Small and medium machine shops need an enclosed CNC turning centre for bar work and chucked parts in steel, run by one operator over two shifts. They want automatic tool changes, support for the far end of long work, and chips carried out to a bin, so that the machine seldom stops. It is a middle-priced machine: price matters, but accuracy must last in coolant, oil mist and hot chips at 5 to 40 °C.

It must take chucks with an A2-5 mount, Morse taper 3 centres, 25 mm square tools and 25.4 mm round tools. The shop supplies 220 V three-phase at 40 A, and air at 6 bar. ISO 23125 governs guarding.

The maker is a machine-tool builder with its own sheet-metal shop. It cannot pay for press tools or moulds for single pieces.

| Need | Target |
|---|---|
| Machines a year | 600 |
| Turned diameter | at least 270 mm |
| Turned length from chuck face | at least 350 mm |
| Bar through spindle | 40 mm |
| Spindle speed | 5,000 rpm |
| Short-time spindle torque | 90 N m |
| Tools ready to cut | 10 |
| Rapid travel | 25 m/min |
| Continuous feed force, toward chuck and spindle axis | 5,000 N |
| Centre thrust, powered advance | 4,500 N, 80 mm |
| Spindle height | 900 to 1,100 mm |
| Clear door width | 500 mm |
| Chip bin height | 950 mm |
| Coolant held | 100 l |
| Length, height | 4,000 mm, 2,000 mm |
| Mass without coolant | 4,200 kg |

# The design

**What the cuts ask for**

Three loads shape the machine: 5,000 N of feed force at a tool tip, 90 N m at the spindle, and 4,500 N along the work from the centre. Chips and coolant fall through all of it, so the space under the spindle has to stay open.

**A sloping bed under a steeper slide**

A flat bed would hold chips on its covers. An upright cross slide sheds them, but its drive is long: the servo ends 1,013 mm from the spindle axis. With the spindle at 1,003 mm, an upright slide would reach 2,016 mm and break the height limit. I lay the cross slide at 45°, which ends the motor's axis at 1003 + (1013 − 255) × 0.707 = 1,539 mm. The bed's guides lie at 30°, and a wedge-shaped saddle makes up the difference.

The bed is one grey iron casting with 22 mm walls and 20 mm ribs. At 600 a year its pattern pays, and one piece keeps headstock, rails and tailstock ways in line. It must be cored: the rear beam alone, left solid, would weigh about 0.39 m² × 1.59 m × 7,200 kg/m³, over 4 t. Openings in the back and underside carry the cores.

**Two kinds of ways**

The saddle and cross slide run on bought size 30 rails, because they must travel at 25 m/min. Ground 32 × 10 screws drive them. At 3,000 rpm each 3 kW servo gives 30 m/min, and its 14.3 N m, which 3 kW sustains up to 2,000 rpm, gives 2π × 14.3 / 0.010 × 0.9 = 8,090 N.

The tailstock is pushed by hand, so two ground flat ways are enough. A wedge gib presses its tongue against the rear way's edge before the clamp bolts are tightened. Two M16 bolts at 25 kN each press it down. With friction of 0.1 its own seat holds 5 kN, no more than the 5,026 N that the cylinder can give. The clamp plate under the ways adds to that only through its bolts, so their preload must rise, and the 20 mm plate be worked out for it, before full thrust is tried.

**A spindle that bar can pass**

A motor in line with the spindle would block the bar, so the motor stands behind and drives by belt. Working outward from a 40 mm bar gives a draw tube with a 46 mm bore, a 58.7 mm spindle bore, and bearing seats of 80 and 90 mm. The draw tube is thinnest at its front relief, 55 over 50.5 mm. A 29 kN pull there gives 29,000 / 373 = 78 MPa.

An ordinary motor with a base speed near 1,450 rpm gives only 11,200 / 152 = 74 N m at peak. I order a winding for 1,050 rpm, which gives 11,200 / 110 = 102 N m, and keep the belt at 1:1. The price is a motor that is not a stock item. At 6,000 rpm the 150 mm pulleys run the belt at 47 m/s, close to its 50 m/s rating.

**Twelve stations on a disc**

Ten tools in a row, each a work radius of 135 mm from the next, would need over 1.2 m of cross travel. A disc with twelve stations needs 200 mm. Tool tips lie 225 mm from its axis.

A face coupling with 24 teeth locates the disc. The teeth overlap by 5 mm and the disc lifts 7 mm to index. Air on a 140 mm piston around the 70 mm shaft clamps with 11,546 mm² × 0.6 MPa = 6.9 kN, and six springs add an estimated 4.5 kN. A 5,000 N thrust toward the chuck tips the disc over the coupling's edge with 5,000 × (225 − 102) mm = 615 N m. The clamp resists with 11,400 × 0.102 = 1,160 N m. Crosswise thrust acts 121 mm ahead of the teeth and gives 605 N m. The teeth's 30° flanks then take about 5,000 × 4/π × tan 30° = 3.7 kN off the clamp, which still leaves 7,700 × 0.102 = 785 N m.

**Chips, coolant and the bin**

Chips fall through a 185 mm slot in the bed onto a hinged steel belt. A rear outlet would stand where the coolant tank rolls out, so the conveyor leaves at the right and climbs at 60°. The chute's lower edge is 1,068 mm up. The conveyor's head outweighs its trough, so a horn at the tail of each side bears under the bed's cast roof.

The tank is flat enough to slide under the bed: 114 l stand only 77 mm deep in 1,000 × 1,485 mm.

**Making 600 a year**

- **Castings:** bed, saddle, headstock, turret and tailstock bodies are sand-cast iron, with 1° of draft on the parted forms and 4 mm of stock on most of their machined faces.
- **Round pieces:** these are mostly turned; the spindle and quill are also case-hardened and ground.
- **Enclosure:** mostly 2.5 mm steel, laser-cut, folded and powder-coated. This needs no press tools, but long folded panels scatter, so the M6 screws of roof and rear panel pass through 7 mm holes.
- **Door:** its window is 10 mm polycarbonate, and a bought guard lock holds it.
- **Bought:** guides, screws, bearings, motors, chuck cylinder, belts, valves, pumps, drives and gear motors.

**Order of assembly**

1. Level the bed; fit tailstock ways, Z rails, saddle and Z drive.
2. Add X rails, cross slide and X drive.
3. Build the spindle in its sleeve on the bench and slide it into the headstock.
4. Set up turret, spindle motor, chuck and tailstock.
5. Fit inner walls, chip pan, panels, roof, door and control pendant.
6. Slide the conveyor in from the right and the tank from the rear; hang the electrical cabinet.
7. Connect lines, test interlocks and cut a test piece.

**Check against the brief**

| Target | Verdict |
|---|---|
| 600 a year | Met in choice of process: sand-casting patterns, but no press tools or permanent moulds |
| Diameter 270 | Met: 305 mm with a turning tool |
| Length 350 | Met up to 260 mm diameter: the tip travels from 195 to beyond the chuck face at −198, so 393 mm. Thicker work must end about 335 mm from the chuck while the drill chuck is fitted, or the disc cannot index past it. For 270 mm work 350 mm long it must come off first; the 16 mm boring bar, the next thickest tool to stand out that far, clears up to 2 × (377.5 − 225 − 8) = 289 mm, so the 350 is then met |
| Bar 40 | Met: 44 mm collet, 46 mm tube; bars over about 1.1 m need the spindle hood's hatch off and a guarded feed behind it |
| 5,000 rpm, 90 N m | Met: 6,000 rpm, 102 N m |
| 10 tools | Met: of the twelve stations seven have clamps for square tools and three have holders for round ones; with four clamps the machine would be three tools short. When the drill chuck must come off for long thick work, a second 16 mm boring bar in its holder keeps the ten |
| Rapid 25 m/min | Met: 30 m/min |
| Feed force 5,000 N | Missed in the heaviest cuts, met at a turning tool for thrust alone. Turning a 40 mm bar at 90 N m, the flanks take 4,500 × 225/92 × tan 30° = 6.4 kN off the clamp; the 510 N m left cannot hold 615, nor the 4,500 × 0.121 = 545 N m that the same cut adds crosswise, so the clamp needs more force, enough for both at once, perhaps from oil, to be worked out. Boring bars and heavy combined cuts on the coupling to be tested |
| Thrust 4,500 N, advance 80 | Met: 1,963 mm² × 2.56 MPa = 5,026 N at the cylinder, though the tailstock's hold on its ways is still to be shown; 95 mm |
| Spindle height | Met: 1,003 mm |
| Door 500 | Met: 577 mm clear, past the rubber plug in the jamb |
| Bin 950 | Met: 1,068 mm |
| Coolant 100 l | Met: 114 l |
| Length, height | Met: 3,480 and 1,812 mm over screw heads |
| Mass 4,200 kg | Estimated at 3.6 to 3.7 t; to be weighed |
| 40 A supply | Kept by a limit in the control, to be tested. Without it spindle 35 A, hydraulics 7 A, coolant 3 A, conveyor 2 A and 24 V supply 2 A would make 49 A, and the two slide drives can draw 11 A each on top. The control holds the spindle drive to what the others leave: 40 − 14 = 26 A with the slides at rest, 4 A while both draw in full. The disc, whose drive takes 6 A, indexes only with the slides at rest. The cost is power at speed: 11.2 × 26/35 = 8.3 kW gives 90 N m up to 880 rpm instead of 1,190. In the test, √3 × 220 × 40 = 15.2 kVA against 14 kW leaves little room: with a power factor under 0.92 the spindle's share must come down further |
| ISO 23125 | To be tested, the window's impact strength first |
| Mounts and shanks | Met in nominal size: A2-5 nose, Morse 3 quill, 25 mm tool slots, 25.4 mm holder bores |
| Lasting accuracy, 5 to 40 °C | Not shown: the growth of spindle and screws and the life of the rails over two shifts are to be worked out, then the drift measured. If it is too large, the slides need linear scales against the screws' share, and the headstock needs cooling against the spindle's |
| Middle price | Not costed; castings, bought units and the special motor must be priced before release |

One limit remains for the operator. The boring holders swing out to 257 mm from the turret axis, so with the cross slide at home the disc indexes beside the work only up to about 240 mm diameter. Above that the saddle must draw back first. The control must ask for the work's diameter and length before each program, and block indexing until the cross slide is at home and the saddle stands clear: a struck workpiece can fly out. This block has yet to be written and proved. A wrong entry would defeat the block, so the first piece of each program must be run in single steps, with a look at the gap before each indexing. The stronger turret clamp that the table asks for is not yet in the model, and it holds up the release.

design.py (build123d, millimetres) builds the pieces and their assembly, and ends with product, the parts list, where each made piece names the folder of its shop programs. Its other words: bodies: what moves as one, the first standing still; joins: how the copies of a body hold; joints: a tree, each at 0 in the pose drawn; stops: copies that meet at the end of a range; couples: gears, screws, belts and cables; followers: pushed along until they touch; springs: their two ends; cables: drawn only; order: each copy with the way it comes from, and how far; show: about six seconds of the product at work; prop: only held or worked on; yearly: how many are made in a year; spec: the ratings, loads, sizes and flows of such a product; drives: what moves each axis; tools: tool points with their payload; unit: two parts of one bought reducer or screw; fills: oil, gas, sand, potting or vacuum in a vessel, not drawn. Part 1 of 11:

FILE: design.py
"""Two-axis slant-bed CNC turning centre with turret, tailstock and chip conveyor."""

import math
from collections import namedtuple

from build123d import *


# ---- Main sizes. x runs along the spindle from the middle of the door opening, y = 0 lies under the spindle.
CENTRE_HEIGHT = 1003
BED_SLOPE, X_SLOPE = 30, 45
Z_TRAVEL, X_TRAVEL = 406, 200
TURNING_DIAMETER = 305
TOOL_RADIUS = 225  # turret axis to tool tip
TURRET_OUT = TOOL_RADIUS + TURNING_DIAMETER / 2  # spindle axis to turret axis, X at home
COVER_Y, COVER_Z, COVER_RUN = 110, 740, 540  # lower crease of the way covers, and their length up the slope
COVER_LOW, COVER_TOP, LIP_LOW = 650, 1660, 630  # edges of the sliding covers, and of the fixed ones before them
LEFT, RIGHT, FRONT = -1075, 1064, -450
REAR, REAR_RIGHT = 1000, 1106.5  # the right end steps out behind the work space, to house the way cover
ROOF, HEIGHT = 1668, 1803
WALL_X = -425  # wet face of the headstock wall
T, THIN = 2.5, 2  # panels; sliding covers and small boxes
CEILING = ROOF - T
DRAFT, CAST_FILLET, STOCK = 1, 6, 4  # of castings; the stock lies on their machined faces

X, Y, Z = Vector(1, 0, 0), Vector(0, 1, 0), Vector(0, 0, 1)
HERE = Location()
SPINDLE = Pos(0, 0, CENTRE_HEIGHT)
SLOPE = Pos(0, COVER_Y, COVER_Z) * Rot(BED_SLOPE, 0, 0)  # y up the bed's slope, z = 0 on the way covers
SLIDE = SPINDLE * Rot(X_SLOPE, 0, 0)  # y along the X axis, z = 0 in the plane of the tools
TURRET = SLIDE * Pos(0, TURRET_OUT, 0)
FLIP = Rot(0, 0, 180)
ON_EDGE = Rot(0, 90, 0)  # stands a ring about the x axis

IRON, SHEET, PLATE, STAINLESS = "cast iron GJL-300", "steel DC01", "mild steel S235", "stainless steel 304"
C45, ALLOY, CASE_STEEL, ALUMINIUM = "steel C45", "alloy steel 42CrMo4", "case-hardening steel 16MnCr5", "aluminium 6061-T6"
DARK, LIGHT, BLACK, CAST, SILVER = "#4b4d4f paint", "#d6d6d0 paint", "#232427 paint", "#484d52 paint", "#b9b9b7 paint"
GROUND, BRUSHED, OXIDE, ZINC = "ground steel", "stainless steel", "blackened steel", "zinc steel"

# ---- Sketches and features. A sketch square to X is drawn in (y, z), square to Y in (x, z), square to Z in (x, y).
CUT = Mode.SUBTRACT
AXES = {"X": (Y, Z, X), "Y": (X, Z, Y), "Z": (X, Y, Z)}


def point(frame, *at):
    return (frame * Location(Vector(*at))).position


def heading(frame, way):
    return point(frame, way) - frame.position


def on_slope(along, above):
    return tuple(point(SLOPE, 0, along, above))[1:]


def on_slide(along, above):
    return tuple(point(SLIDE, 0, along, above))[1:]


def rounded(corners, closed=True):
    """Lines and arcs through corners (u, v) or (u, v, radius)."""
    spots, runs, edges = [Vector(*c[:2]) for c in corners], [], []
    for k, (corner, p) in enumerate(zip(corners, spots)):
        if len(corner) > 2 and corner[2]:
            a, b = (spots[k - 1] - p).normalized(), (spots[(k + 1) % len(spots)] - p).normalized()
            half, r = math.radians(a.get_angle(b)) / 2, corner[2]
            runs.append([p + a * (r / math.tan(half)), p + (a + b).normalized() * (r / math.sin(half) - r), p + b * (r / math.tan(half))])
        else:
            runs.append([p])
    for k, run in enumerate(runs):
        following = runs[(k + 1) % len(runs)][0]
        if len(run) == 3:
            edges.append(Edge.make_three_point_arc(*run))
        if (closed or k + 1 < len(runs)) and (following - run[-1]).length > 1e-6:
            edges.append(Edge.make_line(run[-1], following))
    return Wire(edges)


def outline(*corners):
    return Face(rounded(corners))


def box_corners(u0, u1, v0, v1):
    return [(u0, v0), (u1, v0), (u1, v1), (u0, v1)]


def rect(u0, u1, v0, v1, r=0):
    return outline(*[(*c, r) for c in box_corners(u0, u1, v0, v1)])


def square(side, r=0):
    return rect(-side / 2, side / 2, -side / 2, side / 2, r)


def disc(d, u=0, v=0):
    return Face(Wire.make_circle(d / 2, Plane((u, v, 0))))


def polar(d, n, start=0):
    return [(d / 2 * math.cos(a), d / 2 * math.sin(a)) for a in (math.radians(start + 360 * k / n) for k in range(n))]


def regular(flats, n=6, start=0):
    return outline(*polar(flats / math.cos(math.pi / n), n, start))


def spread(a, b, n):
    return [a + (b - a) * k / (n - 1) for k in range(n)]


def grid(xs, ys, zs):
    xs, ys, zs = (v if isinstance(v, (list, tuple)) else [v] for v in (xs, ys, zs))
    return [(x, y, z) for x in xs for y in ys for z in zs]


def bolt_circle(x, d, n, start=0):
    return [(x, *at) for at in polar(d, n, start)]


def shifted(line, d):
    """An open line moved d to its left."""
    ways = [(Vector(*b[:2]) - Vector(*a[:2])).normalized() for a, b in zip(line, line[1:])]
    sides = [Z.cross(w) for w in [ways[0], *ways, ways[-1]]]
    return [tuple(Vector(*p[:2]) + (a + b) * (d / (1 + a.dot(b))))[:2] for p, a, b in zip(line, sides, sides[1:])]


def folded(line, t, r=None):
    """Section of a bent sheet: line is one face, the metal lies t to its left, the inside radius is one thickness."""
    r = r or abs(t)
    near, far = list(line), shifted(line, t)
    for k in range(1, len(line) - 1):
        a, b, c = (Vector(*p) for p in line[k - 1:k + 2])
        outside = (b - a).cross(c - b).Z * t > 0
        near[k], far[k] = (*near[k], r + abs(t) * outside), (*far[k], r + abs(t) * (not outside))
    return outline(*near, *far[::-1])


def placed(sketch, axis, at, frame=HERE):
    u, v, w = AXES[axis]
    return sketch.moved(frame * Plane(w * at, u, u.cross(v)).location)


def pad(sketch, axis, a, b, frame=HERE, mode=Mode.ADD):
    """Extrudes one sketch or several from a to b along an axis of the frame."""
    extrude([placed(s, axis, a, frame) for s in (sketch if isinstance(sketch, list) else [sketch])], b - a, heading(frame, AXES[axis][2]), mode=mode)


def cut(sketch, axis, a, b, frame=HERE):
    pad(sketch, axis, a, b, frame, CUT)


def drafted(sketch, axis, parting, *ends, frame=HERE, mode=Mode.ADD):
    """A cast form, which narrows from the parting to each end."""
    for end in ends:
        way = heading(frame, AXES[axis][2]) * math.copysign(1, end - parting)
        face = placed(sketch, axis, parting, frame)
        extrude(face if face.normal_at().dot(way) > 0 else -face, abs(end - parting), way, taper=DRAFT, mode=mode)


def core(sketch, axis, a, b, frame=HERE, mode=CUT):
    """Takes a cored room with round edges out of a casting."""
    way = heading(frame, AXES[axis][2])
    room = Solid.extrude(placed(sketch, axis, a, frame), way * (b - a))
    add(room.fillet(CAST_FILLET, [edge for edge in room.edges() if abs((edge % 0.5).dot(way)) < 0.5]), mode=mode)


def plane_off(axis, at, side, frame=HERE):
    """Machines away all that lies on one side (1 or -1) of a plane."""
    cut(square(3000), axis, at, at + side * 100, frame)


def turn(profile, frame=HERE, mode=Mode.ADD):
    """Revolves a closed profile of (x, diameter) about the frame's x axis."""
    revolve(outline(*[(x, d / 2, *r) for x, d, *r in profile]).moved(frame), Axis(frame.position, heading(frame, X)), mode=mode)


def stepped(*sizes, bore=0):
    """Profile from x, diameter, x, diameter ... x."""
    steps = [(x, d) for a, d, b in zip(sizes[::2], sizes[1::2], sizes[2::2]) for x in (a, b)]
    return [(sizes[0], bore), *steps, (sizes[-1], bore)]


def bent_rod(d, corners, plane, mode=Mode.ADD):
    path = rounded(corners, closed=False).moved(plane.location)
    sweep(disc(d).moved(Plane(path @ 0, z_dir=path % 0).location), path, mode=mode)


def panel(corners, axis, at, t, flanges):
    """A sheet from at to at + t, its outside corners anticlockwise. flanges: edge number to depth, or to a line of (outward, depth); they fold the way of t."""
    u, v, w = AXES[axis]
    spots, bend, deep = [Vector(*c) for c in corners], 2 * abs(t), w * math.copysign(1, t)
    ways = [(b - a).normalized() for a, b in zip(spots, spots[1:] + spots[:1])]
    backs = [bend * (k in flanges) for k in range(len(spots))]
    flat = [p + (ways[k] * backs[k - 1] - ways[k - 1] * backs[k]) / ways[k - 1].cross(ways[k]).Z for k, p in enumerate(spots)]
    pad(outline(*[(p.X, p.Y) for p in flat]), axis, at, at + t)
    for k, line in flanges.items():
        a, b, out = flat[k], flat[(k + 1) % len(flat)], u * ways[k].Y - v * ways[k].X
        section = folded([(-bend, 0), (0, 0), *(line if isinstance(line, list) else [(0, line)])], abs(t))
        place = Plane(u * a.X + v * a.Y + w * at + out * bend, out, out.cross(deep)).location
        extrude(section.moved(place), (b - a).length, u * ways[k].X + v * ways[k].Y)


def tray(u0, u1, v0, v1, axis, at, t, flange):
    panel(box_corners(u0, u1, v0, v1), axis, at, t, dict.fromkeys(range(4), flange))


def facing(at, way):
    """A frame at a point whose x axis is way."""
    up = Y if abs(way.Z) > 0.9 else Z
    return Plane(at, way, up - way * up.dot(way)).location


def cover_line(above=0, low=COVER_LOW):
    """Section of the way covers, moved toward the work space."""
    y, z = on_slope(COVER_RUN, 0)
    return shifted([(COVER_Y, low), (COVER_Y, COVER_Z), (y, z), (y, COVER_TOP)], above)


# ---- Screws. A seam is a pattern of like screws: its spots lie on the joint face, and way points to the heads.
CAP, BUTTON, HEX, GRUB = "ISO4762", "ISO7380", "ISO4017", "ISO4026"
PITCH = {3: 0.5, 4: 0.7, 5: 0.8, 6: 1, 8: 1.25, 10: 1.5, 12: 1.75, 16: 2}
CLEARANCE = {3: 3.4, 4: 4.5, 5: 5.5, 6: 6.6, 8: 9, 10: 11, 12: 13.5, 16: 17.5}
COARSE_CLEARANCE = {6: 7}  # ISO 273 coarse, for seams as long as the machine
COUNTERBORE = {4: 8, 5: 10, 6: 11, 8: 14, 10: 17.5, 12: 20, 16: 26}
CAP_HEAD = {3: (5.5, 2.5), 4: (7, 3), 5: (8.5, 4), 6: (10, 5), 8: (13, 6), 10: (16, 8), 12: (18, 10), 16: (24, 14)}
BUTTON_HEAD = {4: (7.6, 2.5), 5: (9.5, 3), 6: (10.5, 4), 8: (14, 5)}
HEX_HEAD = {8: (13, 5.3), 10: (16, 6.4), 12: (18, 7.5), 16: (24, 10)}
Seam = namedtuple("Seam", "d length grip sink holes each copies")
SCREWS = {}


def screw_name(kind, d, length):
    return {CAP: "Cap screw", BUTTON: "Button screw", HEX: "Hex bolt", GRUB: "Set screw"}[kind] + f" M{d}x{length}"


def seam(kind, d, length, grip, spots, way, *frames, sink=0):
    holes = [(point(frame, *at), heading(frame, way)) for frame in frames or [HERE] for at in spots]
    places = SCREWS.setdefault((kind, d, length), [])
    names = [f"{screw_name(kind, d, length)}-{len(places) + k + 1}" for k in range(len(holes))]
    places += [Plane(at + out * grip, z_dir=out).location for at, out in holes]
    return Seam(d, length, grip, sink, holes, len(spots), names)


def bores(s, on, steps):
    """A seam's holes in the frame of the piece that takes them."""
    tool = revolve(outline(*[(d / 2, z) for z, d in stepped(*steps)]).moved(Rot(90, 0, 0)), Axis.Z, mode=Mode.PRIVATE).solid()
    return [tool.moved(on.inverse() * Plane(at, z_dir=out).location) for at, out in s.holes]


def clear(*seams, on=HERE, sizes=CLEARANCE):
    """Clearance holes and counterbores in the piece whose frame is on."""
    sunk = [(0, sizes[s.d], s.grip, *([COUNTERBORE[s.d], s.grip + s.sink] if s.sink else [])) for s in seams]
    add([hole for s, steps in zip(seams, sunk) for hole in bores(s, on, steps)], mode=CUT)


def thread_depth(s):
    return s.length - s.grip + 2 * PITCH[s.d]


def tap(*seams, on=HERE):
    """Tapped holes: the thread runs two pitches past the screw, the core hole two more."""
    deep = [(-thread_depth(s) - 2 * PITCH[s.d], round(s.d - PITCH[s.d], 1), -thread_depth(s), s.d, 0) for s in seams]
    add([hole for s, steps in zip(seams, deep) for hole in bores(s, on, steps)], mode=CUT)


def nutted(*seams):
    """Holes in the sheet that carries a seam's weld nuts."""
    add([hole for s in seams for hole in bores(s, HERE, (-s.d, CLEARANCE[s.d], 0))], mode=CUT)


def thread(male, d, pitch, a, b):
    """A thread between two points, or between two places on the x axis."""
    a, b = ([v, 0, 0] if isinstance(v, (int, float)) else list(v) for v in (a, b))
    return [{"male": male, "d": d, "pitch": pitch, "from": a, "to": b}]


def tapped(s, on=HERE):
    ends = [(point(on.inverse(), at), point(on.inverse(), at - out * thread_depth(s))) for at, out in s.holes[:s.each]]
    return [entry for a, b in ends for entry in thread(False, s.d, PITCH[s.d], a, b)]


def behind(s, t):
    """Places for the nuts of a seam, behind a sheet t thick."""
    return [Plane(at - out * t, z_dir=-out).location for at, out in s.holes]


def ahead(s, t):
    """Places for the washers or lock nuts of a seam, t before its joint face."""
    return [Plane(at + out * t, z_dir=out).location for at, out in s.holes]


# ---- Other holes. Each runs from its mouth along way; one with a pitch is tapped, one that fits is reamed.
Hole = namedtuple("Hole", "at way d depth pitch fits", defaults=(0, False))
G_EIGHTH, G_QUARTER = (9.73, 0.907), (13.16, 1.337)  # pipe threads: diameter and pitch
OIL_PLUG = (8, 1)
FITTING_THREAD, FITTING_LENGTH = 7, 18


def holes(spots, way, d, depth, *frames, pitch=0, fits=False):
    return [Hole(point(frame, *at), heading(frame, way), d, depth, pitch, fits) for frame in frames or [HERE] for at in spots]


def ports(spots, way, size, depth, *frames):
    return holes(spots, way, size[0], depth, *frames, pitch=size[1])


def eye_holes(spots, way, d, *frames):
    """Tapped for lifting eyes."""
    return ports(spots, way, (d, PITCH[d]), 1.5 * d, *frames)


def drill(*patterns, on=HERE):
    tools = []
    for hole in (hole for pattern in patterns for hole in pattern):
        core_hole = (round(hole.d - hole.pitch, 1), hole.depth + 2 * hole.pitch) if hole.pitch else ()
        tool = revolve(outline(*[(x, d / 2) for x, d in stepped(0, hole.d, hole.depth, *core_hole)]), Axis.X, mode=Mode.PRIVATE).solid()
        tools.append(tool.moved(on.inverse() * facing(hole.at, hole.way)))
    add(tools, mode=CUT)


def threads_of(pattern, on=HERE):
    return [thread(False, h.d, h.pitch, point(on.inverse(), h.at), point(on.inverse(), h.at + h.way * h.depth))[0] for h in pattern]


Dowels = namedtuple("Dowels", "places tight sliding")
DOWEL_D, DOWEL_LENGTH, DOWEL_DEPTH, DOWEL_SLOT = 10, 24, 15, 16


def dowels(spots, way, *frames):
    """Pins across a joint face: pressed half into one piece, they stand out along way into the other."""
    tight, sliding = (holes(spots, side * way, DOWEL_D, DOWEL_DEPTH, *frames, fits=True) for side in (-1, 1))
    return Dowels([Plane(h.at + h.way * DOWEL_LENGTH / 2, z_dir=-h.way).location for h in tight], tight, sliding)


def dowel_slot(first, second, on, axis="Z"):
    """Corners of the slot that takes the second pin of a pair. It points at the first, so that their distance may stray."""
    a, b = (Vector(*(point(on.inverse(), hole.at).dot(way) for way in AXES[axis][:2])) for hole in (first, second))
    place, r = Plane(b, b - a, Z).location, DOWEL_D / 2
    return [(*tuple(point(place, u, v, 0))[:2], r) for u, v in box_corners(-DOWEL_SLOT / 2, DOWEL_SLOT / 2, -r, r)]


def make_dowel_pin():
    with BuildPart() as part:
        pad(disc(DOWEL_D), "Z", 0, DOWEL_LENGTH)
        chamfer(part.edges().filter_by(GeomType.CIRCLE), 1)
    return part.part


def fitting(size, flats, bore):
    """A straight hose fitting that seats on x = 0."""
    with BuildPart() as part:
        turn(stepped(-FITTING_THREAD, size[0], 0, flats - 2, FITTING_LENGTH))
        pad(regular(flats), "X", 0, 7)
        cut(disc(bore), "X", -FITTING_THREAD, FITTING_LENGTH)
    return part.part


def make_air_fitting():
    return fitting(G_EIGHTH, 13, 4)


def make_hose_fitting():
    return fitting(G_QUARTER, 19, 8)


def make_oil_fitting():
    return fitting(OIL_PLUG, 11, 3)


def make_screw(kind, d, length):
    upright = Rot(0, -90, 0)
    with BuildPart() as part:
        pad(disc(d), "Z", -length, 0)
        if kind == CAP:
            head, key = CAP_HEAD[d]
            turn([(0, 0), (0, head), (0.9 * d, head), (d, head - 0.2 * d), (d, 0)], upright)
            cut(regular(key), "Z", d / 2, d)
        elif kind == BUTTON:
            head, key = BUTTON_HEAD[d]
            turn([(0, 0), (0, head), (0.1 * d, head), (0.38 * d, 0.72 * head), (0.55 * d, 0.47 * head), (0.55 * d, 0)], upright)
            cut(regular(key), "Z", 0.2 * d, d)
        elif kind == HEX:
            pad(regular(HEX_HEAD[d][0]), "Z", 0, HEX_HEAD[d][1])
        else:
            cut(regular(d / 2), "Z", -0.4 * d, 0)
    return part.part


def nut(d, flats, height):
    with BuildPart() as part:
        pad(regular(flats), "Z", 0, height)
        cut(disc(d), "Z", 0, height)
    return part.part


def ring(bore, outside, width):
    with BuildPart() as part:
        turn(stepped(0, outside, width, bore=bore))
    return part.part


def slotted_nut(d, outside, width):
    with BuildPart() as part:
        turn(stepped(0, outside, width, bore=d))
        cut([rect(-3, 3, outside / 2 - 2.5, outside).moved(Rot(0, 0, a)) for a in range(0, 360, 90)], "X", 0, width)
    return part.part


def key_outline(middle, length, width):
    return rect(middle - length / 2, middle + length / 2, -width / 2, width / 2, width / 2)


def keyway(width, to):
    return rect(-width / 2, width / 2, 0, to)


def parallel_key(width, height, length):
    with BuildPart() as part:
        pad(key_outline(0, length, width), "Z", 0, height)
    return part.part


def o_ring(bore, cord):
    with BuildPart() as part:
        Torus((bore + cord) / 2, cord / 2)
    return part.part


# ---- Sizes of the bed
BED_LEFT, BED_RIGHT, BED_FRONT, BED_REAR = -790, 800, -400, 900
BED_UNDER, BED_SILL, BED_TOP, BED_WALL = 290, 590, 880, 22
BED_BAYS = [(-768, -460), (-440, -150), (-130, 160), (180, 470), (490, 778)]  # between ribs of 20
TUNNEL_Y, TUNNEL_TOP, CHIP_SLOT = (-205, 110), 462, (-140, 45)
THROAT = 470  # underside of the cross ribs and the end deck, 60 over the chip belt
LEG_X, LEG_WIDTH, LEG_UNDER, LEG_DECK, LEG_TOP = (-600, 660), 150, 115, 165, 300
FOOT_Y = (-440, 945)
FEET = [Pos(*at) for at in grid(LEG_X, FOOT_Y, 0)]
FOOT_THREADS = ports(grid(LEG_X, FOOT_Y, LEG_UNDER), Z, (24, 3), LEG_DECK - LEG_UNDER)
PEDESTAL_RIGHT, PEDESTAL_STEP, PEDESTAL_TOP, HEAD_HALF, SILL_BACK = -440, 622, 863, 190, -330
MOTOR_PAD, MOTOR_SEAT = BED_TOP + 5, (BED_LEFT, -460, 650, 885)
WAY_X, WAY_MIDDLE, WAY_GAP, WAY_WIDTH, WAY_SEAT, WAY_TOP = (-28, 785), -107.5, 175, 60, 568, 600
WAYS = Pos(0, WAY_MIDDLE, WAY_SEAT)
WAY_BOLT_Y, WAY_LUG_Y = WAY_GAP / 2 + 43, WAY_GAP / 2 + 62
WAY_LUG, WAY_RELIEFS, WAY_RELIEF_R = 13, [(35, 200), (248, 750)], 11  # three lugs stand out on the outer edge
WAY_LUG_HOLES = eye_holes(grid((WAY_RELIEFS[0][1] + WAY_RELIEFS[1][0]) / 2, [-WAY_LUG_Y, WAY_LUG_Y], WAY_TOP - WAY_SEAT), -Z, 8, WAYS)
CROSS_RIBS, RIB_TOP, DECK_TOP = [(-60, 10), (270, 320)], 545, 540
WAY_SCREWS = seam(CAP, 10, 60, 40, grid([30, 130, 230, 385, 540, 765], [-WAY_BOLT_Y, WAY_BOLT_Y], 0), -Z, WAYS, sink=70)
WAY_DOWELS = dowels(grid([80, 700], [-122, 122], 0), Z, WAYS)  # each way has a reamed hole for its left pin and a slot for its right one
WAY_REAMED = WAY_DOWELS.sliding[:2]
FRONT_WAY_SLOT, REAR_WAY_SLOT = (dowel_slot(*WAY_DOWELS.sliding[k::2], WAYS) for k in (0, 1))
BAR_HOLES, BAR_HOLE_D = [(-250, 195), (700, 195)], 64  # through the legs, for lifting bars

# ---- Sizes of the axes: size 30 guides and 32 x 10 screws
RAIL_PITCH, RAIL_WIDTH, GUIDE_HEIGHT, BLOCK_LENGTH, LEAD = 80, 28, 42, 97.4, 10
RAIL_HEIGHT, RAIL_STRIP = 26, 0.3
SCREW_DROP, SUPPORT_HEIGHT, BRACKET_HEIGHT, TROUGH_DEPTH = 10, 48, 70, 85  # the screw lies under the rails' seat
SERVO_X, COUPLING_X, JOURNAL = -187, -152, 65  # from the screw's shoulder
Z_SEAT, Z_RAIL_S, Z_RAIL_X, Z_RAIL_LENGTH, Z_BLOCK_X = -100, (40, 450), -280, 1040, (200, 680)
Z_PADS, RAIL_SHOULDER = [(Z_RAIL_S[0] - 26, Z_RAIL_S[0] + 42), (Z_RAIL_S[1] - 85, Z_RAIL_S[1] + 26)], 4
Z_SCREW_S = 245
SADDLE_LEFT, SADDLE_RIGHT, SADDLE_EARS, SADDLE_SOLE = 305, 640, (160, 720), 38
SADDLE_RELIEF, SADDLE_WALL, SADDLE_S, LEDGE_S = (262, 622), 28, (-8, 500), (95, 395)
SUPPORT_PAD, BRACKET_PAD, TROUGH_HALF = 58, 110, 77
X_SEAT, X_RAIL_X, X_RAIL_U, X_RAIL_LENGTH = -245, (375, 595), -60, 640
X_BLOCK_U = (TURRET_OUT - 125, TURRET_OUT + 125)
OVERTRAVEL, BUMPER_LENGTH = 5, 30  # past each end of its travel the ball nut meets a bumper on the screw's support
NUT_FLANGE, NUT_LENGTH, FIXED_FACE, FREE_FACE = 12, 65, -2, -7.5
NUT_NEAREST = FIXED_FACE + BUMPER_LENGTH + OVERTRAVEL + NUT_FLANGE  # from the screw's shoulder to the nut's seat
Z_THREAD, X_THREAD = (NUT_NEAREST + travel + NUT_LENGTH + OVERTRAVEL + BUMPER_LENGTH - FREE_FACE for travel in (Z_TRAVEL, X_TRAVEL))
Z_RANGE, X_RANGE = ((-travel - OVERTRAVEL, OVERTRAVEL) for travel in (Z_TRAVEL, X_TRAVEL))
X_SCREW_X, X_SHOULDER = 485, 590
Z_SHOULDER, X_NUT_U = SADDLE_LEFT - Z_TRAVEL - NUT_NEAREST, X_SHOULDER - NUT_NEAREST
SLIDE_LEFT, SLIDE_U, SLIDE_TOP = 326, (TURRET_OUT - 180, TURRET_OUT + 200), -150
SLIDE_RIGHT, SLIDE_SOLE, SLIDE_RELIEF = 2 * X_SCREW_X - SLIDE_LEFT, X_SEAT + GUIDE_HEIGHT, 60
NUT_BORE, LUG_HALF, LUG_LENGTH = 50, 45, 60  # nut housing 32
DUCT_X, DUCT_TOP, DUCT_END, TURRET_WAY = (352, 636), -50, 975, (603, -92)
UPHILL = Rot(0, 0, 90)
Z_RAILS = [SLOPE * Pos(Z_RAIL_X, s, Z_SEAT) for s in Z_RAIL_S]
X_RAILS = [SLIDE * Pos(x, X_RAIL_U, X_SEAT) * UPHILL for x in X_RAIL_X]
Z_BLOCKS = [SLOPE * Pos(x, s, Z_SEAT) for s in Z_RAIL_S for x in Z_BLOCK_X]
X_BLOCKS = [SLIDE * Pos(x, u, X_SEAT) * UPHILL for x in X_RAIL_X for u in X_BLOCK_U]
Z_DRIVE = SLOPE * Pos(Z_SHOULDER, Z_SCREW_S, Z_SEAT - SCREW_DROP)
X_DRIVE = SLIDE * Pos(X_SCREW_X, X_SHOULDER, X_SEAT - SCREW_DROP) * UPHILL * FLIP
DRIVES = [Z_DRIVE, X_DRIVE]
SERVOS = [at * Pos(SERVO_X, 0, 0) for at in DRIVES]
NUTS = [Z_DRIVE * Pos(SADDLE_LEFT - Z_SHOULDER, 0, 0), X_DRIVE * Pos(X_SHOULDER - X_NUT_U, 0, 0)]
FREE_ENDS = [Z_DRIVE * Pos(Z_THREAD, 0, 0), X_DRIVE * Pos(X_THREAD, 0, 0)]
FLAG_REACH, FLAG_GAP, SWITCH_HEIGHT = 35, 1.5, 58  # a flag passes before each home switch, from 10 before the end of travel
HOMES = [SLOPE * Pos(SADDLE_EARS[1] + FLAG_REACH, 350, Z_SEAT) * UPHILL, SLIDE * Pos(420, SLIDE_U[1] + FLAG_REACH, X_SEAT) * FLIP]
Z_RAIL_SCREWS = seam(CAP, 8, 30, 14, grid(list(range(RAIL_PITCH // 2, Z_RAIL_LENGTH, RAIL_PITCH)), 0, 0), Z, *Z_RAILS, sink=12)
X_RAIL_SCREWS = seam(CAP, 8, 30, 14, grid(list(range(RAIL_PITCH // 2, X_RAIL_LENGTH, RAIL_PITCH)), 0, 0), Z, *X_RAILS, sink=12)
BLOCK_HOLES = grid([-26, 26], [-36, 36], GUIDE_HEIGHT)
Z_BLOCK_SCREWS = seam(CAP, 10, 40, 27, BLOCK_HOLES, Z, *Z_BLOCKS, sink=12)
X_BLOCK_SCREWS = seam(CAP, 10, 40, 27, BLOCK_HOLES, Z, *X_BLOCKS, sink=27)
NUT_HOLES = [at for at in bolt_circle(0, 65, 8) if abs(at[1]) > 1]
NUT_SCREWS = [seam(CAP, 8, 25, NUT_FLANGE, NUT_HOLES, -X, at) for at in NUTS]
FIXED_SCREWS = [seam(CAP, 10, 80, 59, grid([-34, -12], [-42.5, 42.5], -SUPPORT_HEIGHT), Z, at, sink=11) for at in DRIVES]
FREE_SCREWS = [seam(CAP, 10, 80, 59, grid(7.5, [-42.5, 42.5], -SUPPORT_HEIGHT), Z, at, sink=11) for at in FREE_ENDS]
BRACKET_SCREWS = [seam(CAP, 10, 40, 20, grid([SERVO_X + 45, SERVO_X + 90], [-58, 58], -BRACKET_HEIGHT), Z, at, sink=2) for at in DRIVES]
SERVO_SCREWS = [seam(CAP, 8, 30, 12, bolt_circle(0, 145, 4, 45), -X, at) for at in SERVOS]
FLAG_SCREWS = [seam(CAP, 5, 12, 3, grid([-18, -32], FLAG_REACH, SWITCH_HEIGHT), -Y, at) for at in HOMES]
HOME_SCREWS = [seam(CAP, 5, 12, 3, grid(58, [-9, 9], 0), Z, at) for at in HOMES]
SWITCH_SEAT = 20  # from a switch's face to its bracket
SWITCH_THREAD = ports([(SWITCH_SEAT, 0, SWITCH_HEIGHT)], X, (12, 1), 3)
X_PLATE_W = X_SEAT + 31
X_PLATE_SCREWS = seam(BUTTON, 5, 10, THIN, grid([X_SCREW_X - 45, X_SCREW_X + 45], [-40, 160], X_PLATE_W), Z, SLIDE)
DUCT_SCREWS = seam(BUTTON, 5, 10, THIN, grid(spread(DUCT_X[0] + 30, DUCT_X[1] - 30, 3), SLIDE_U[1] - 10, DUCT_TOP - THIN), Z, SLIDE)
COVER_LEDGE = 18  # the way covers lap this far onto the saddle
LEFT_COVER_SCREWS = seam(BUTTON, 5, 12, 2 * THIN, grid(SADDLE_LEFT - 11, spread(110, 380, 3), -THIN), Z, SLOPE)
RIGHT_COVER_SCREWS = seam(BUTTON, 5, 10, THIN, grid(SADDLE_RIGHT + 9, spread(110, 380, 3), -THIN), Z, SLOPE)
SADDLE_APRON_SCREWS = seam(BUTTON, 5, 10, THIN, grid([SADDLE_LEFT + 18, SADDLE_RIGHT - 18], COVER_Y + THIN, [700, 728]), -Y)
APRON_LIP_SCREWS = seam(BUTTON, 5, 12, 2 * THIN, grid([SADDLE_LEFT + 18, SADDLE_LEFT + 60, SADDLE_RIGHT - 60, SADDLE_RIGHT - 18], COVER_Y + THIN, 756), -Y)
SEAL_T = 3  # between the left way cover and the saddle
BULKHEAD_Y = cover_line()[-1][0]
BULKHEAD_SCREWS = seam(BUTTON, 6, 12, T, grid(SADDLE_LEFT, [605, 660], [1150, 1225]), -X)
X_PLATE_PAD = (X_SCREW_X - 60, X_SCREW_X + 60, -65, 190)
COVER_BRACKET_SCREWS = seam(CAP, 8, 20, 4, grid([X_SCREW_X - 60, X_SCREW_X + 60], SLIDE_U[1], SLIDE_TOP - 14), Y, SLIDE)
SADDLE_EYES = eye_holes(grid([SADDLE_LEFT + 25, SADDLE_RIGHT - 25], 620, X_SEAT), -Z, 16, SLIDE)
SLIDE_EYE_AT = grid(X_SCREW_X, [TURRET_OUT - 80, TURRET_OUT + 80], SLIDE_TOP)
SLIDE_EYES = holes(SLIDE_EYE_AT, -Z, CLEARANCE[10], SLIDE_TOP - SLIDE_SOLE, SLIDE)  # for lifting bolts

# ---- Sizes of the way oil's manifolds and of the drag chain
OILER_HEIGHT, OILER_HALF, OILER_OUTLETS, NIPPLE_Z, NIPPLE_LENGTH = 11, 55, spread(-28, 28, 5), 34, 6
OILERS = [SLOPE * Pos(x, Z_SCREW_S, Z_SEAT + GUIDE_HEIGHT + SADDLE_SOLE) * turned for x, turned in ((200, UPHILL), (685, UPHILL * FLIP))]
OILERS.append(SLIDE * Pos(SLIDE_RIGHT, TURRET_OUT, SLIDE_TOP - 20) * Plane((0, 0, 0), -Y, X).location)
OILER_HOLES = grid([-44, 44], 0, 0)
OILER_SCREWS = [seam(CAP, 5, 25, OILER_HEIGHT, OILER_HOLES, Z, *some) for some in (OILERS[:2], OILERS[2:])]
CHAIN = Pos(0, 825, BED_TOP)
CHAIN_INSIDE, CHAIN_OUTSIDE, CHAIN_BEND, CHAIN_PITCH, CHAIN_LINKS = (25, 103), (35, 120), 100, 46, (10, 2)  # links in the lower and the upper run
CHAIN_TURN, CHAIN_END = CHAIN_PITCH * CHAIN_LINKS[0], CHAIN_PITCH * (CHAIN_LINKS[0] - CHAIN_LINKS[1])
CHAIN_SCREWS = seam(CAP, 6, 12, 5, grid(10, [-45, 45], 0), Z, CHAIN)
CHAIN_SHOE = CHAIN * Pos(CHAIN_END - CHAIN_PITCH, 0, 2 * CHAIN_BEND)  # the end link that is bolted to the saddle's bracket
CHAIN_SHOE_SCREWS = seam(CAP, 6, 12, 5, grid([10, 28], [-50, 50], 0), Z, CHAIN_SHOE)
CHAIN_BRACKET_SCREWS = seam(CAP, 8, 20, 4, [(SADDLE_LEFT, 598, 1040), (SADDLE_LEFT, 624, 1056)], -X)

# ---- Sizes of the spindle, along x
NOSE_X, NOSE_TAPER, NOSE_PILOT, NOSE_FLANGE, NOSE_CIRCLE = -350, 7.125, 82.563, 133, 104.8  # A2-5
NOSE_THREADS = ports(bolt_circle(NOSE_X, NOSE_CIRCLE, 12, 90)[1:], -X, (10, PITCH[10]), 16.3)
BUTTON_SEAT = holes([(NOSE_X, 0, NOSE_CIRCLE / 2)], -X, 15.9, 5)
BUTTON_POCKET = holes([(NOSE_X, 0, NOSE_CIRCLE / 2)], X, 16.3, 7)
SPINDLE_BORE, TUBE_D, TUBE_BORE, BAR_D = 58.7, 55, 46, 44
HEAD_FACE, HEAD_PLATE = -415, 350
HEAD_BACK, SLEEVE_D, SLEEVE_FACE = -770, 190, -390
FRONT_SEAT, REAR_SEAT, PULLEY_X, SPINDLE_END = -400, -700, (-880, -786), -925
CHUCK_STEP, CHUCK_FACE, CHUCK_D, COLLET_STROKE = -263, -198, 128, 4
COLLET_RESERVE = 2  # stroke left when the collet grips a bar of full size: it closes 0.7 further
CAP_FACE, CAP_SEAL_X = NOSE_X - 24, FRONT_SEAT + 5.5
CAP_NIP = 0.2  # under the cap's flange, so that its spigot clamps the outer rings
CAP_DRAIN = holes([(CAP_FACE - 6, 0, -100)], Z, 4, 45)
CYLINDER_X, UNION_X = (-1030, -945), (-1120, -1045)
UNION_PORTS = (-1100, -1065)
PILOT_D, PILOT_END = 70, SPINDLE_END - 8  # the ground tail of the spindle centres the adapter
REGISTER_D, REGISTER_LENGTH = 110, 5  # the adapter's spigot centres the cylinder
COLLECTOR_DRAIN = SPINDLE * facing((UNION_X[0] - 40, 0, -125), -Z)
SOCKET_LENGTH, DRAIN_BORE = 12, 11  # weld sockets carry the drains' fittings
FRONT_BEARINGS = [SPINDLE * Pos(FRONT_SEAT - 24 * k, 0, 0) for k in (1, 2)]
REAR_BEARINGS = [SPINDLE * Pos(REAR_SEAT - 22 * k, 0, 0) for k in (1, 2)]
PULLEY_D, BELT_GROOVES = 150, spread(-868, -832, 4)  # SPZ
MOTOR_Y, MOTOR_SHOULDER, MOTOR_PLATE, MOTOR_FRAME = 775, -805, 20, 132
MOTOR = Pos(MOTOR_SHOULDER, MOTOR_Y, MOTOR_PAD + MOTOR_PLATE + MOTOR_FRAME)
ENCODER_AT, TIMING_TEETH, TIMING_PULLEY_D, TIMING_X = polar(2 * 210, 1, 163)[0], 72, 113.45, (-803, -789)  # belt 5M
TIMING_GAP, TIMING_GAPS = 3.3, polar(TIMING_PULLEY_D - 1, TIMING_TEETH)
SPINDLE_KEY_X, SPINDLE_KEY, PULLEY_KEYWAY, MOTOR_KEYWAY = -832, 80, (12, 44.3), (10, 22.3)
SPINDLE_THREADS = [(75, SPINDLE_END, PULLEY_X[0] - 25), (80, PULLEY_X[0] - 20, PULLEY_X[0] - 2), (90, FRONT_SEAT - 82, FRONT_SEAT - 60)]  # pitch 2
TUBE_X, COLLET_THREAD = (CYLINDER_X[1] - 40, -290), (50, 1.5)
ENCODER = SPINDLE * Pos(HEAD_BACK, *ENCODER_AT)
HEAD_SOLE = PEDESTAL_TOP - CENTRE_HEIGHT
HEAD_BOLTS = seam(CAP, 16, 65, 40, grid(spread(-735, -480, 3), [-160, 160], HEAD_SOLE), Z, SPINDLE, sink=7)
HEAD_DOWELS = dowels([(-545, -160, HEAD_SOLE), (-670, 160, HEAD_SOLE)], Z, SPINDLE)
HEAD_REAMED, HEAD_SLOT = HEAD_DOWELS.sliding[:1], dowel_slot(*HEAD_DOWELS.sliding, SPINDLE)
HEAD_TOP, HEAD_PARTING, HEAD_LANDS = 138, PEDESTAL_RIGHT + 2, (HEAD_BACK + 80, HEAD_FACE - 100)
HEAD_POCKETS, HEAD_POCKET_D = [(-96, -104), (96, -104)], 44  # cored
HEAD_EYE = eye_holes([(-570, 0, HEAD_TOP)], -Z, 16, SPINDLE)
HEAD_FACE_HOLES = ports(bolt_circle(HEAD_FACE, 320, 4, 45), -X, (8, PITCH[8]), 12, SPINDLE)
SLEEVE_SCREWS = seam(CAP, 10, 40, 14, bolt_circle(HEAD_FACE, 240, 8, 22.5), X, SPINDLE, sink=11)
FRONT_CAP_SCREWS = seam(CAP, 8, 20, 7, bolt_circle(SLEEVE_FACE, 170, 6), X, SPINDLE, sink=9)
REAR_CAP_SCREWS = seam(CAP, 6, 20, 12, bolt_circle(HEAD_BACK, 160, 6), -X, SPINDLE)
CHUCK_SCREWS = seam(CAP, 10, 80, 66, bolt_circle(NOSE_X, NOSE_CIRCLE, 6), X, SPINDLE, sink=21)
BUTTON_SCREW = seam(CAP, 6, 12, 4, [(NOSE_X - 5, 0, NOSE_CIRCLE / 2)], X, SPINDLE, sink=7)
CYLINDER_SCREWS = seam(CAP, 10, 100, 85, bolt_circle(CYLINDER_X[1], 146, 6), -X, SPINDLE)
MOTOR_BOLTS = seam(HEX, 10, 30, 16, grid([89, 267], [-108, 108], -MOTOR_FRAME), Z, MOTOR)
BELT_TAKE_UP = 25  # each way
MOTOR_PLATE_Y, MOTOR_PLATE_HOLES = (MOTOR_Y - 122, BED_REAR + BELT_TAKE_UP), grid([-768, -486], [705, 850], MOTOR_PAD)
MOTOR_PLATE_BOLTS = seam(HEX, 12, 40, MOTOR_PLATE + 2.5, MOTOR_PLATE_HOLES, Z)
TENSIONER, TENSION_LUG = Pos(-627, MOTOR_PLATE_Y[1], MOTOR_PAD + MOTOR_PLATE / 2), 10  # its screw bears on the bed and draws the motor back
TENSION_LUG_SCREWS = seam(CAP, 8, 25, TENSION_LUG, grid([-20, 20], 0, 0), Y, TENSIONER)
TENSION_SCREW = seam(HEX, 10, 70, 70 - TENSION_LUG - BELT_TAKE_UP, [(0, TENSION_LUG, -36)], Y, TENSIONER)
ADAPTER_SCREWS = seam(GRUB, 8, 8, -0.5, [(SPINDLE_END + 13, 0, 50)], Z, SPINDLE, SPINDLE * Rot(180, 0, 0))
COLLET_KEY_SCREW = seam(GRUB, 6, 16, 0, [(-250, 0, -42)], -Z, SPINDLE)
MOTOR_PULLEY_SCREW = seam(GRUB, 8, 16, 0, [(-10, 35, 0)], Y, MOTOR)
ENCODER_PLATE_SCREWS = seam(CAP, 8, 20, 8, grid(HEAD_BACK, -110, [37, 63]), -X, SPINDLE)
ENCODER_SCREWS = seam(CAP, 4, 16, 8, bolt_circle(0, 48, 3), -X, ENCODER)
ENCODER_PULLEY_SCREW = seam(GRUB, 5, 10, 0, [(-42, 0, 15)], Z, ENCODER)
STAY_SCREWS = seam(CAP, 8, 20, 5, grid(BED_LEFT, [-20, 20], 822), -X)
UNION_SCREWS = seam(CAP, 8, 16, 5, grid([-1100, -1065], 0, -100), -Z, SPINDLE)
COLLECTOR_SCREWS = seam(CAP, 5, 12, THIN, bolt_circle(UNION_X[0], 110, 4, 45), -X, SPINDLE)

# ---- Sizes of the turret, along x
DISC_FACE, DISC_BACK, DISC_FLATS, STATIONS, SHANK = 202, 297, 390, 12, 25
HOUSING_X, HOUSING_HALF, HOUSING_FLAT = (335, 560), 122, 117
SHAFT_D, TURRET_LIFT, PISTON_D, PISTON_X = 70, 7, 140, (652, 677)
BARREL_FLOOR = PISTON_X[0] - TURRET_LIFT
PISTON_SEAT_D, PISTON_END_PLAY = 55, 0.2  # the shaft turns in the piston, between its shoulder and the lock nut
PISTON_SEAT = (PISTON_X[0] - PISTON_END_PLAY / 2, PISTON_X[1] + PISTON_END_PLAY / 2)
SEAL_LEAD, SEAL_LEAD_ANGLE = 2.5, 20  # lead-in on the steps that pass through O-rings, ISO 3601-2
GEAR_MODULE, BACKLASH, GEAR_TEETH, PINION_TEETH, GEAR_X, REDUCTION = 2.5, 0.1, 72, 36, (526, 554), 20
PINION_X, PINION_SEAT = (20, 22 + GEAR_X[1] - GEAR_X[0] + TURRET_LIFT), 48.5  # it stays in mesh while the disc lifts
HUB_BORE, PINION_BORE = SHAFT_D + 0.02, 22.02
GEAR_HUB, GEAR_KEYWAY, PINION_KEYWAY, GEAR_KEY = GEAR_X[0] - 24, (20, 39.9), (6, 13.8), (GEAR_X[0] + 2, 45, 20)
BARREL_END, GEARBOX_FACE, GEARBOX_LENGTH, TURRET_END = PISTON_X[1] + 10, 576, 125, 830
SEAL_ROOM, COUPLING_BORE = 9, SHAFT_D + 1  # the rod seal is shut in between the fixed coupling ring and the front bush
BUSH_D, BUSH_X, BUSH_LENGTH, GEAR_ROOM, BARREL_D, BARREL_SPIGOT = 80, (HOUSING_X[0] + SEAL_ROOM, HOUSING_X[1]), 40, 198, 176, 100
SHAFT_SEAL_X, SHROUD_SEAL_X = HOUSING_X[1] + 48, DISC_BACK + 5.5
SHAFT_END, CAP_END, SHROUD_D = PISTON_X[1] + 18, BARREL_END + 30, 240
UPRIGHT = Rot(-X_SLOPE, 0, 0)
PINION_OUT = GEAR_MODULE * (GEAR_TEETH + PINION_TEETH) / 2
PINION_AT, PINION_ROOM = tuple(point(UPRIGHT, 0, 0, PINION_OUT))[1:], 104
GEARBOX = TURRET * UPRIGHT * Pos(GEARBOX_FACE, 0, PINION_OUT) * FLIP
INDEX_SERVO = GEARBOX * Pos(-GEARBOX_LENGTH, 0, 0)
COUPLINGS = [TURRET * Pos(DISC_BACK, 0, 0), TURRET * Pos(HOUSING_X[0], 0, 0) * FLIP]
COUPLING_TEETH, COUPLING_FLANK, COUPLING_DEPTH, COUPLING_RING, COUPLING_PITCH = 2 * STATIONS, 30, 3, (164, 204), (HOUSING_X[0] - DISC_BACK) / 2
STATION = [Rot(360 / STATIONS * k, 0, 0) for k in range(STATIONS)]  # each looks along its -y
STATION_FRAMES = [TURRET * at * Pos(DISC_FACE, -TOOL_RADIUS, 0) for at in STATION]
HOLDER_STATIONS, TOOL_STATIONS = (0, 3, 4), (2, 6, 7, 8, 9, 10, 11)
HOLDERS, TURNING_TOOLS = ([STATION_FRAMES[k] for k in some] for some in (HOLDER_STATIONS, TOOL_STATIONS))
TOOL_SLOT = (-DISC_FLATS / 2 - 20, -100, -22, SHANK, 6.5)  # for a 25 shank and its clamp
WEDGE_Y, WEDGE_ANGLE, WEDGE_DEPTH, LINER_T = (34, 116), 8, 21, 3  # the clamp is a wedge, flush with the disc; it drives a tapered liner against the shank
HOLDER_SOLE = TOOL_RADIUS - DISC_FLATS / 2
HOLDER_HALF, NOZZLE_Y = 42, HOLDER_SOLE - 9
HOLDER_TENON = (HOLDER_SOLE, HOLDER_SOLE + 6, TOOL_SLOT[2] + 0.1, SHANK)  # it bears on the shank's side of the tool slot, which sets the centre height
HOLDER_HOLES = grid([38, 80], HOLDER_SOLE, [-29, 29])
HOLDER_SOCKETS = holes([(59, HOLDER_SOLE, -8)], Y, 25, 28, *STATION_FRAMES)  # room for the shank of a radial tool
CLAMP_HOLES = grid(SHANK, [50, 100], -13)
HOUSING_BOLTS = seam(CAP, 12, 60, 30, grid([375, 455, 535], [-150, 150], SLIDE_TOP), Z, TURRET)
HOUSING_LEDGES = [(side * 136, side * 180, SLIDE_TOP + HOUSING_BOLTS.grip, SLIDE_TOP + 50) for side in (-1, 1)]
HOUSING_DOWELS = dowels([(495, -150, SLIDE_TOP), (495, 150, SLIDE_TOP)], Z, TURRET)
HOUSING_REAMED, HOUSING_SLOT = HOUSING_DOWELS.sliding[:1], dowel_slot(*HOUSING_DOWELS.sliding, TURRET)
END_PLATE_DOWELS = dowels(grid(HOUSING_X[1], [-100, 100], -95), X, TURRET)  # they keep the two bushes in line
END_PLATE_REAMED = [END_PLATE_DOWELS.sliding[0]._replace(depth=GEARBOX_FACE - HOUSING_X[1])]
END_PLATE_SLOT = dowel_slot(*END_PLATE_DOWELS.sliding, TURRET, "X")
COUPLING_DOWELS = [dowels(bolt_circle(0, 130, 2, 22.5), X, at) for at in COUPLINGS]
COUPLING_REAMED, COUPLING_SLOT = COUPLING_DOWELS[0].sliding[:1], dowel_slot(*COUPLING_DOWELS[0].sliding, COUPLINGS[0], "X")
HOUSING_EYE = eye_holes([(HOUSING_X[0] + 25, 0, PINION_OUT + 67)], -Z, 12, TURRET * UPRIGHT)
FILLERS = [TURRET * facing((GEAR_X[0] - 12, side * (HOUSING_HALF - 3), z), Y * side) for side, z in ((-1, 0), (1, -10))]  # oil is filled at the upper one until it stands at the lower
FILLER_HOLES = holes([(3, 0, 0)], -X, 26, 3, *FILLERS) + ports([(0, 0, 0)], -X, (16, 1.5), 23, *FILLERS)
COUPLING_SCREWS = [seam(CAP, 10, 25, 7, bolt_circle(0, 130, 8), X, at, sink=10) for at in COUPLINGS]
SEAL_RING_SCREWS = seam(CAP, 6, 25, 16, bolt_circle(HOUSING_X[0], 223, 6, 15), -X, TURRET, sink=21)
HUB_SCREWS = seam(CAP, 10, 25, 7, bolt_circle(DISC_FACE, 100, 8, 22.5), -X, TURRET, sink=11)
END_PLATE_SCREWS = seam(CAP, 8, 30, 16, [at for at in bolt_circle(HOUSING_X[1], 222, 8) if at[1] + at[2] < 150], X, TURRET)
BARREL_SCREWS = seam(CAP, 8, 20, 7, bolt_circle(GEARBOX_FACE, 140, 6), -X, TURRET, sink=9)
BARREL_CAP_SCREWS = seam(CAP, 6, 25, 14, bolt_circle(BARREL_END, 158, 8, 22.5), X, TURRET)
GEARBOX_SCREWS = seam(CAP, 6, 20, 8, bolt_circle(0, 100, 4, 45), -X, GEARBOX)

INDEX_SERVO_SCREWS = seam(CAP, 6, 20, 8, bolt_circle(0, 90, 4, 45), -X, INDEX_SERVO)
GEAR_SCREW = seam(GRUB, 8, 16, 0, [(GEAR_X[0] - 12, -SHAFT_D / 2 - 16, 0)], -Y, TURRET)
PINION_SCREW = seam(CAP, 8, 20, 2.5, [(PINION_SEAT - 0.5, 0, 0)], X, GEARBOX)
HOLDER_SCREWS = [seam(CAP, 10, 60, 45, HOLDER_HOLES, -Y, at, sink=15) for at in HOLDERS]
TOOL_SCREWS = [seam(GRUB, 10, 16, 0, grid([18, 59], -28.7, 0), -Y, at) for at in HOLDERS]
CLAMP_SCREWS = seam(CAP, 8, 30, 16, CLAMP_HOLES, -X, *TURNING_TOOLS, sink=9)
TURRET_COVER_SCREWS = [seam(BUTTON, 5, 10, THIN, grid(GEARBOX_FACE - 8, HOUSING_HALF, [-70, -25]), Y, TURRET),
                       seam(BUTTON, 5, 10, THIN, grid(GEARBOX_FACE - 8, [-42, -18], HOUSING_HALF), Z, TURRET)]

# Air (6.9 kN) and six springs (4.5 kN) clamp the disc from the piston's left side; air lifts it from the right
CLAMP_SPRING_D, CLAMP_SPRING_WIRE, CLAMP_SPRING_LENGTH, CLAMP_SPRING_AT = 26, 4.5, 72, polar(112, 6, 30)
CLAMP_SPRINGS = [TURRET * Pos(PISTON_X[0] - CLAMP_SPRING_LENGTH, *at) * ON_EDGE for at in CLAMP_SPRING_AT]
SPRING_POCKETS = holes([(BARREL_FLOOR, *at) for at in CLAMP_SPRING_AT], -X, CLAMP_SPRING_D + 1, CLAMP_SPRING_LENGTH - TURRET_LIFT, TURRET)
AIR_PORTS = [TURRET * facing((BARREL_FLOOR - 12, BARREL_D / 2 - 2, 0), Y), TURRET * facing((CAP_END, 28, 0), X)]
CLAMP_AIR = (holes([(2, 0, 0)], -X, 18, 2, AIR_PORTS[0]) + ports([(0, 0, 0)], -X, G_EIGHTH, 10, AIR_PORTS[0]) + holes([(0, 0, 0)], -X, 5, 39, AIR_PORTS[0])
             + holes([(BARREL_FLOOR - 4, 50, 0)], -X, 4, 8, TURRET))
CAP_PORTS = ports([(0, 0, 0)], -X, G_EIGHTH, 12, AIR_PORTS[1])

# A rod on the shaft's end runs through a seal in the cap. One switch sees its end when the disc is clamped; its head comes under the other
# after 6 of the lift, when the coupling's teeth (5 deep in mesh) are free
ROD_D, ROD_NECK, ROD_END, ROD_SEAL_X, ROD_THREAD = 25, (CAP_END + 10, CAP_END + 30), CAP_END + 42, CAP_END - 6, (SHAFT_END - 15, SHAFT_END - 3)
ROD_SOCKET = ports([(SHAFT_END, 0, 0)], -X, (10, PITCH[10]), 18, TURRET)
ROD_TOMMY_HOLE = holes([(sum(ROD_NECK) / 2, 0, 6)], -Z, 4, 12, TURRET)
TURRET_SWITCHES = [TURRET * Pos(ROD_END + FLAG_GAP, 0, 0), TURRET * facing((ROD_NECK[1] - 6, -ROD_D / 2 - 1, 0), -Y)]
TURRET_SWITCH_THREADS = ports([(SWITCH_SEAT, 0, 0)], X, (12, 1), 3, *TURRET_SWITCHES)
TURRET_SWITCH_SCREWS = seam(CAP, 5, 12, 3, grid(CAP_END, -47, [-10, 10]), X, TURRET)
SWITCHES = [at * Pos(0, 0, SWITCH_HEIGHT) for at in HOMES] + TURRET_SWITCHES

# A fourth way-oil manifold, on the housing's back, feeds both bushes and the coupling's teeth
BUSH_GROOVE, OIL_FLAT = 28, (HOUSING_X[0], 482, -100, 10)
BUSHES = [TURRET * Pos(x, 0, 0) * Rot(angle, 0, 0) for x, angle in zip(BUSH_X, (0, -51))]  # the rear drilling passes between a screw and a spring
BUSH_OIL_HOLE = holes([(BUSH_GROOVE, BUSH_D / 2 + 0.1, 0)], -Y, 5, 5)
OILERS.append(TURRET * Plane((420, HOUSING_FLAT, -70), -X, Y).location)
OILER_SCREWS.append(seam(CAP, 5, 25, OILER_HEIGHT, OILER_HOLES, Z, OILERS[3]))
TURRET_OIL_PORTS = [BUSHES[0] * facing((BUSH_GROOVE, HOUSING_FLAT, 0), Y), BUSHES[1] * facing((BUSH_GROOVE, BARREL_D / 2 - 2, 0), Y),
                    TURRET * facing((DISC_BACK + COUPLING_PITCH, SHROUD_D / 2 - 2, 0), Y)]
FRONT_BUSH_OIL, REAR_BUSH_OIL, COUPLING_OIL = (
    ports([(0, 0, 0)], -X, OIL_PLUG, 9, at) + holes([(0, 0, 0)], -X, d, depth, at) + holes([(2, 0, 0)] * spot_faced, -X, 14, 2, at)
    for at, d, depth, spot_faced in zip(TURRET_OIL_PORTS, (6, 4, 4), (78, 47, 17), (False, True, True)))
SHROUD_DRAIN = holes([(DISC_BACK + COUPLING_PITCH, 0, -SHROUD_D / 2)], Z, 3, 19, TURRET * Rot(-30, 0, 0))

# Coolant crosses from a sprung plunger into the drilling of the station that is at work, and leaves by its nozzle
COOLANT_R, COOLANT_Z, COOLANT_X, COOLANT_D, NOZZLE = 141, 16, DISC_FACE + 62, 6, (8, 1)
COOLANT_BLOCK = (HOUSING_X[0], HOUSING_X[0] + 70)
COOLANT = TURRET * Pos(0, -COOLANT_R, COOLANT_Z)
PLUNGER_D, PLUNGER_HEAD, PLUNGER_SPRING = 14, (COOLANT_BLOCK[0] + 11, COOLANT_BLOCK[0] + 25), 35
COOLANT_INLET = COOLANT * Pos(COOLANT_BLOCK[1], 0, 0)
INLET_THREAD = (22, 1.5)
PLUNGER_BORES = (ports([(COOLANT_BLOCK[1], 0, 0)], -X, INLET_THREAD, 13) + holes([(COOLANT_BLOCK[1], 0, 0)], -X, 18, 60, fits=True)
                 + holes([(COOLANT_BLOCK[1], 0, 0)], -X, PLUNGER_D, 70, fits=True))
COOLANT_BLOCK_SCREWS = seam(CAP, 6, 20, 10, grid(sum(COOLANT_BLOCK) / 2, COOLANT_R - HOUSING_FLAT, [-23, 23]), -Y, COOLANT)
RIM_PORTS = [TURRET * at * facing((COOLANT_X, -DISC_FLATS / 2, COOLANT_Z), -Y) for at in STATION]
HOLDER_PORTS = [at * facing((0, NOZZLE_Y, side * COOLANT_Z), -X) for at in HOLDERS for side in (1, -1)]
HOLDER_CROSSINGS = grid([14, 55], NOZZLE_Y, HOLDER_HALF)  # drilled across to the second nozzle, and plugged
HOLDER_PLUGS = [seam(GRUB, 8, 8, 0, HOLDER_CROSSINGS, Z, at) for at in HOLDERS]
PIPE_PORTS = [RIM_PORTS[k] for k in TOOL_STATIONS]
SPARE_PORTS = [at for k, at in enumerate(RIM_PORTS) if k not in HOLDER_STATIONS + TOOL_STATIONS]
DISC_HOLES = (ports(CLAMP_HOLES, X, (8, PITCH[8]), 18, *STATION_FRAMES) + ports(HOLDER_HOLES, Y, (10, PITCH[10]), 20, *STATION_FRAMES)
              + ports([(0, 0, 0)], -X, NOZZLE, 9, *RIM_PORTS) + holes([(0, 0, 0)], -X, COOLANT_D, DISC_FLATS / 2 - COOLANT_R + 4, *RIM_PORTS)
              + holes([(DISC_BACK, -COOLANT_R, COOLANT_Z)], -X, COOLANT_D - 1, DISC_BACK - COOLANT_X, *[TURRET * at for at in STATION]))
HOLDER_COOLANT = (ports([(0, 0, 0)], -X, NOZZLE, 9, *HOLDER_PORTS[:2]) + holes([(0, 0, 0)], -X, COOLANT_D, COOLANT_X - DISC_FACE + 4, *HOLDER_PORTS[:2])
                  + holes([(0, 0, 0)], X, COOLANT_D - 1, 9, RIM_PORTS[0]) + holes(HOLDER_CROSSINGS, -Z, COOLANT_D - 1, HOLDER_HALF + COOLANT_Z, HOLDERS[0]))
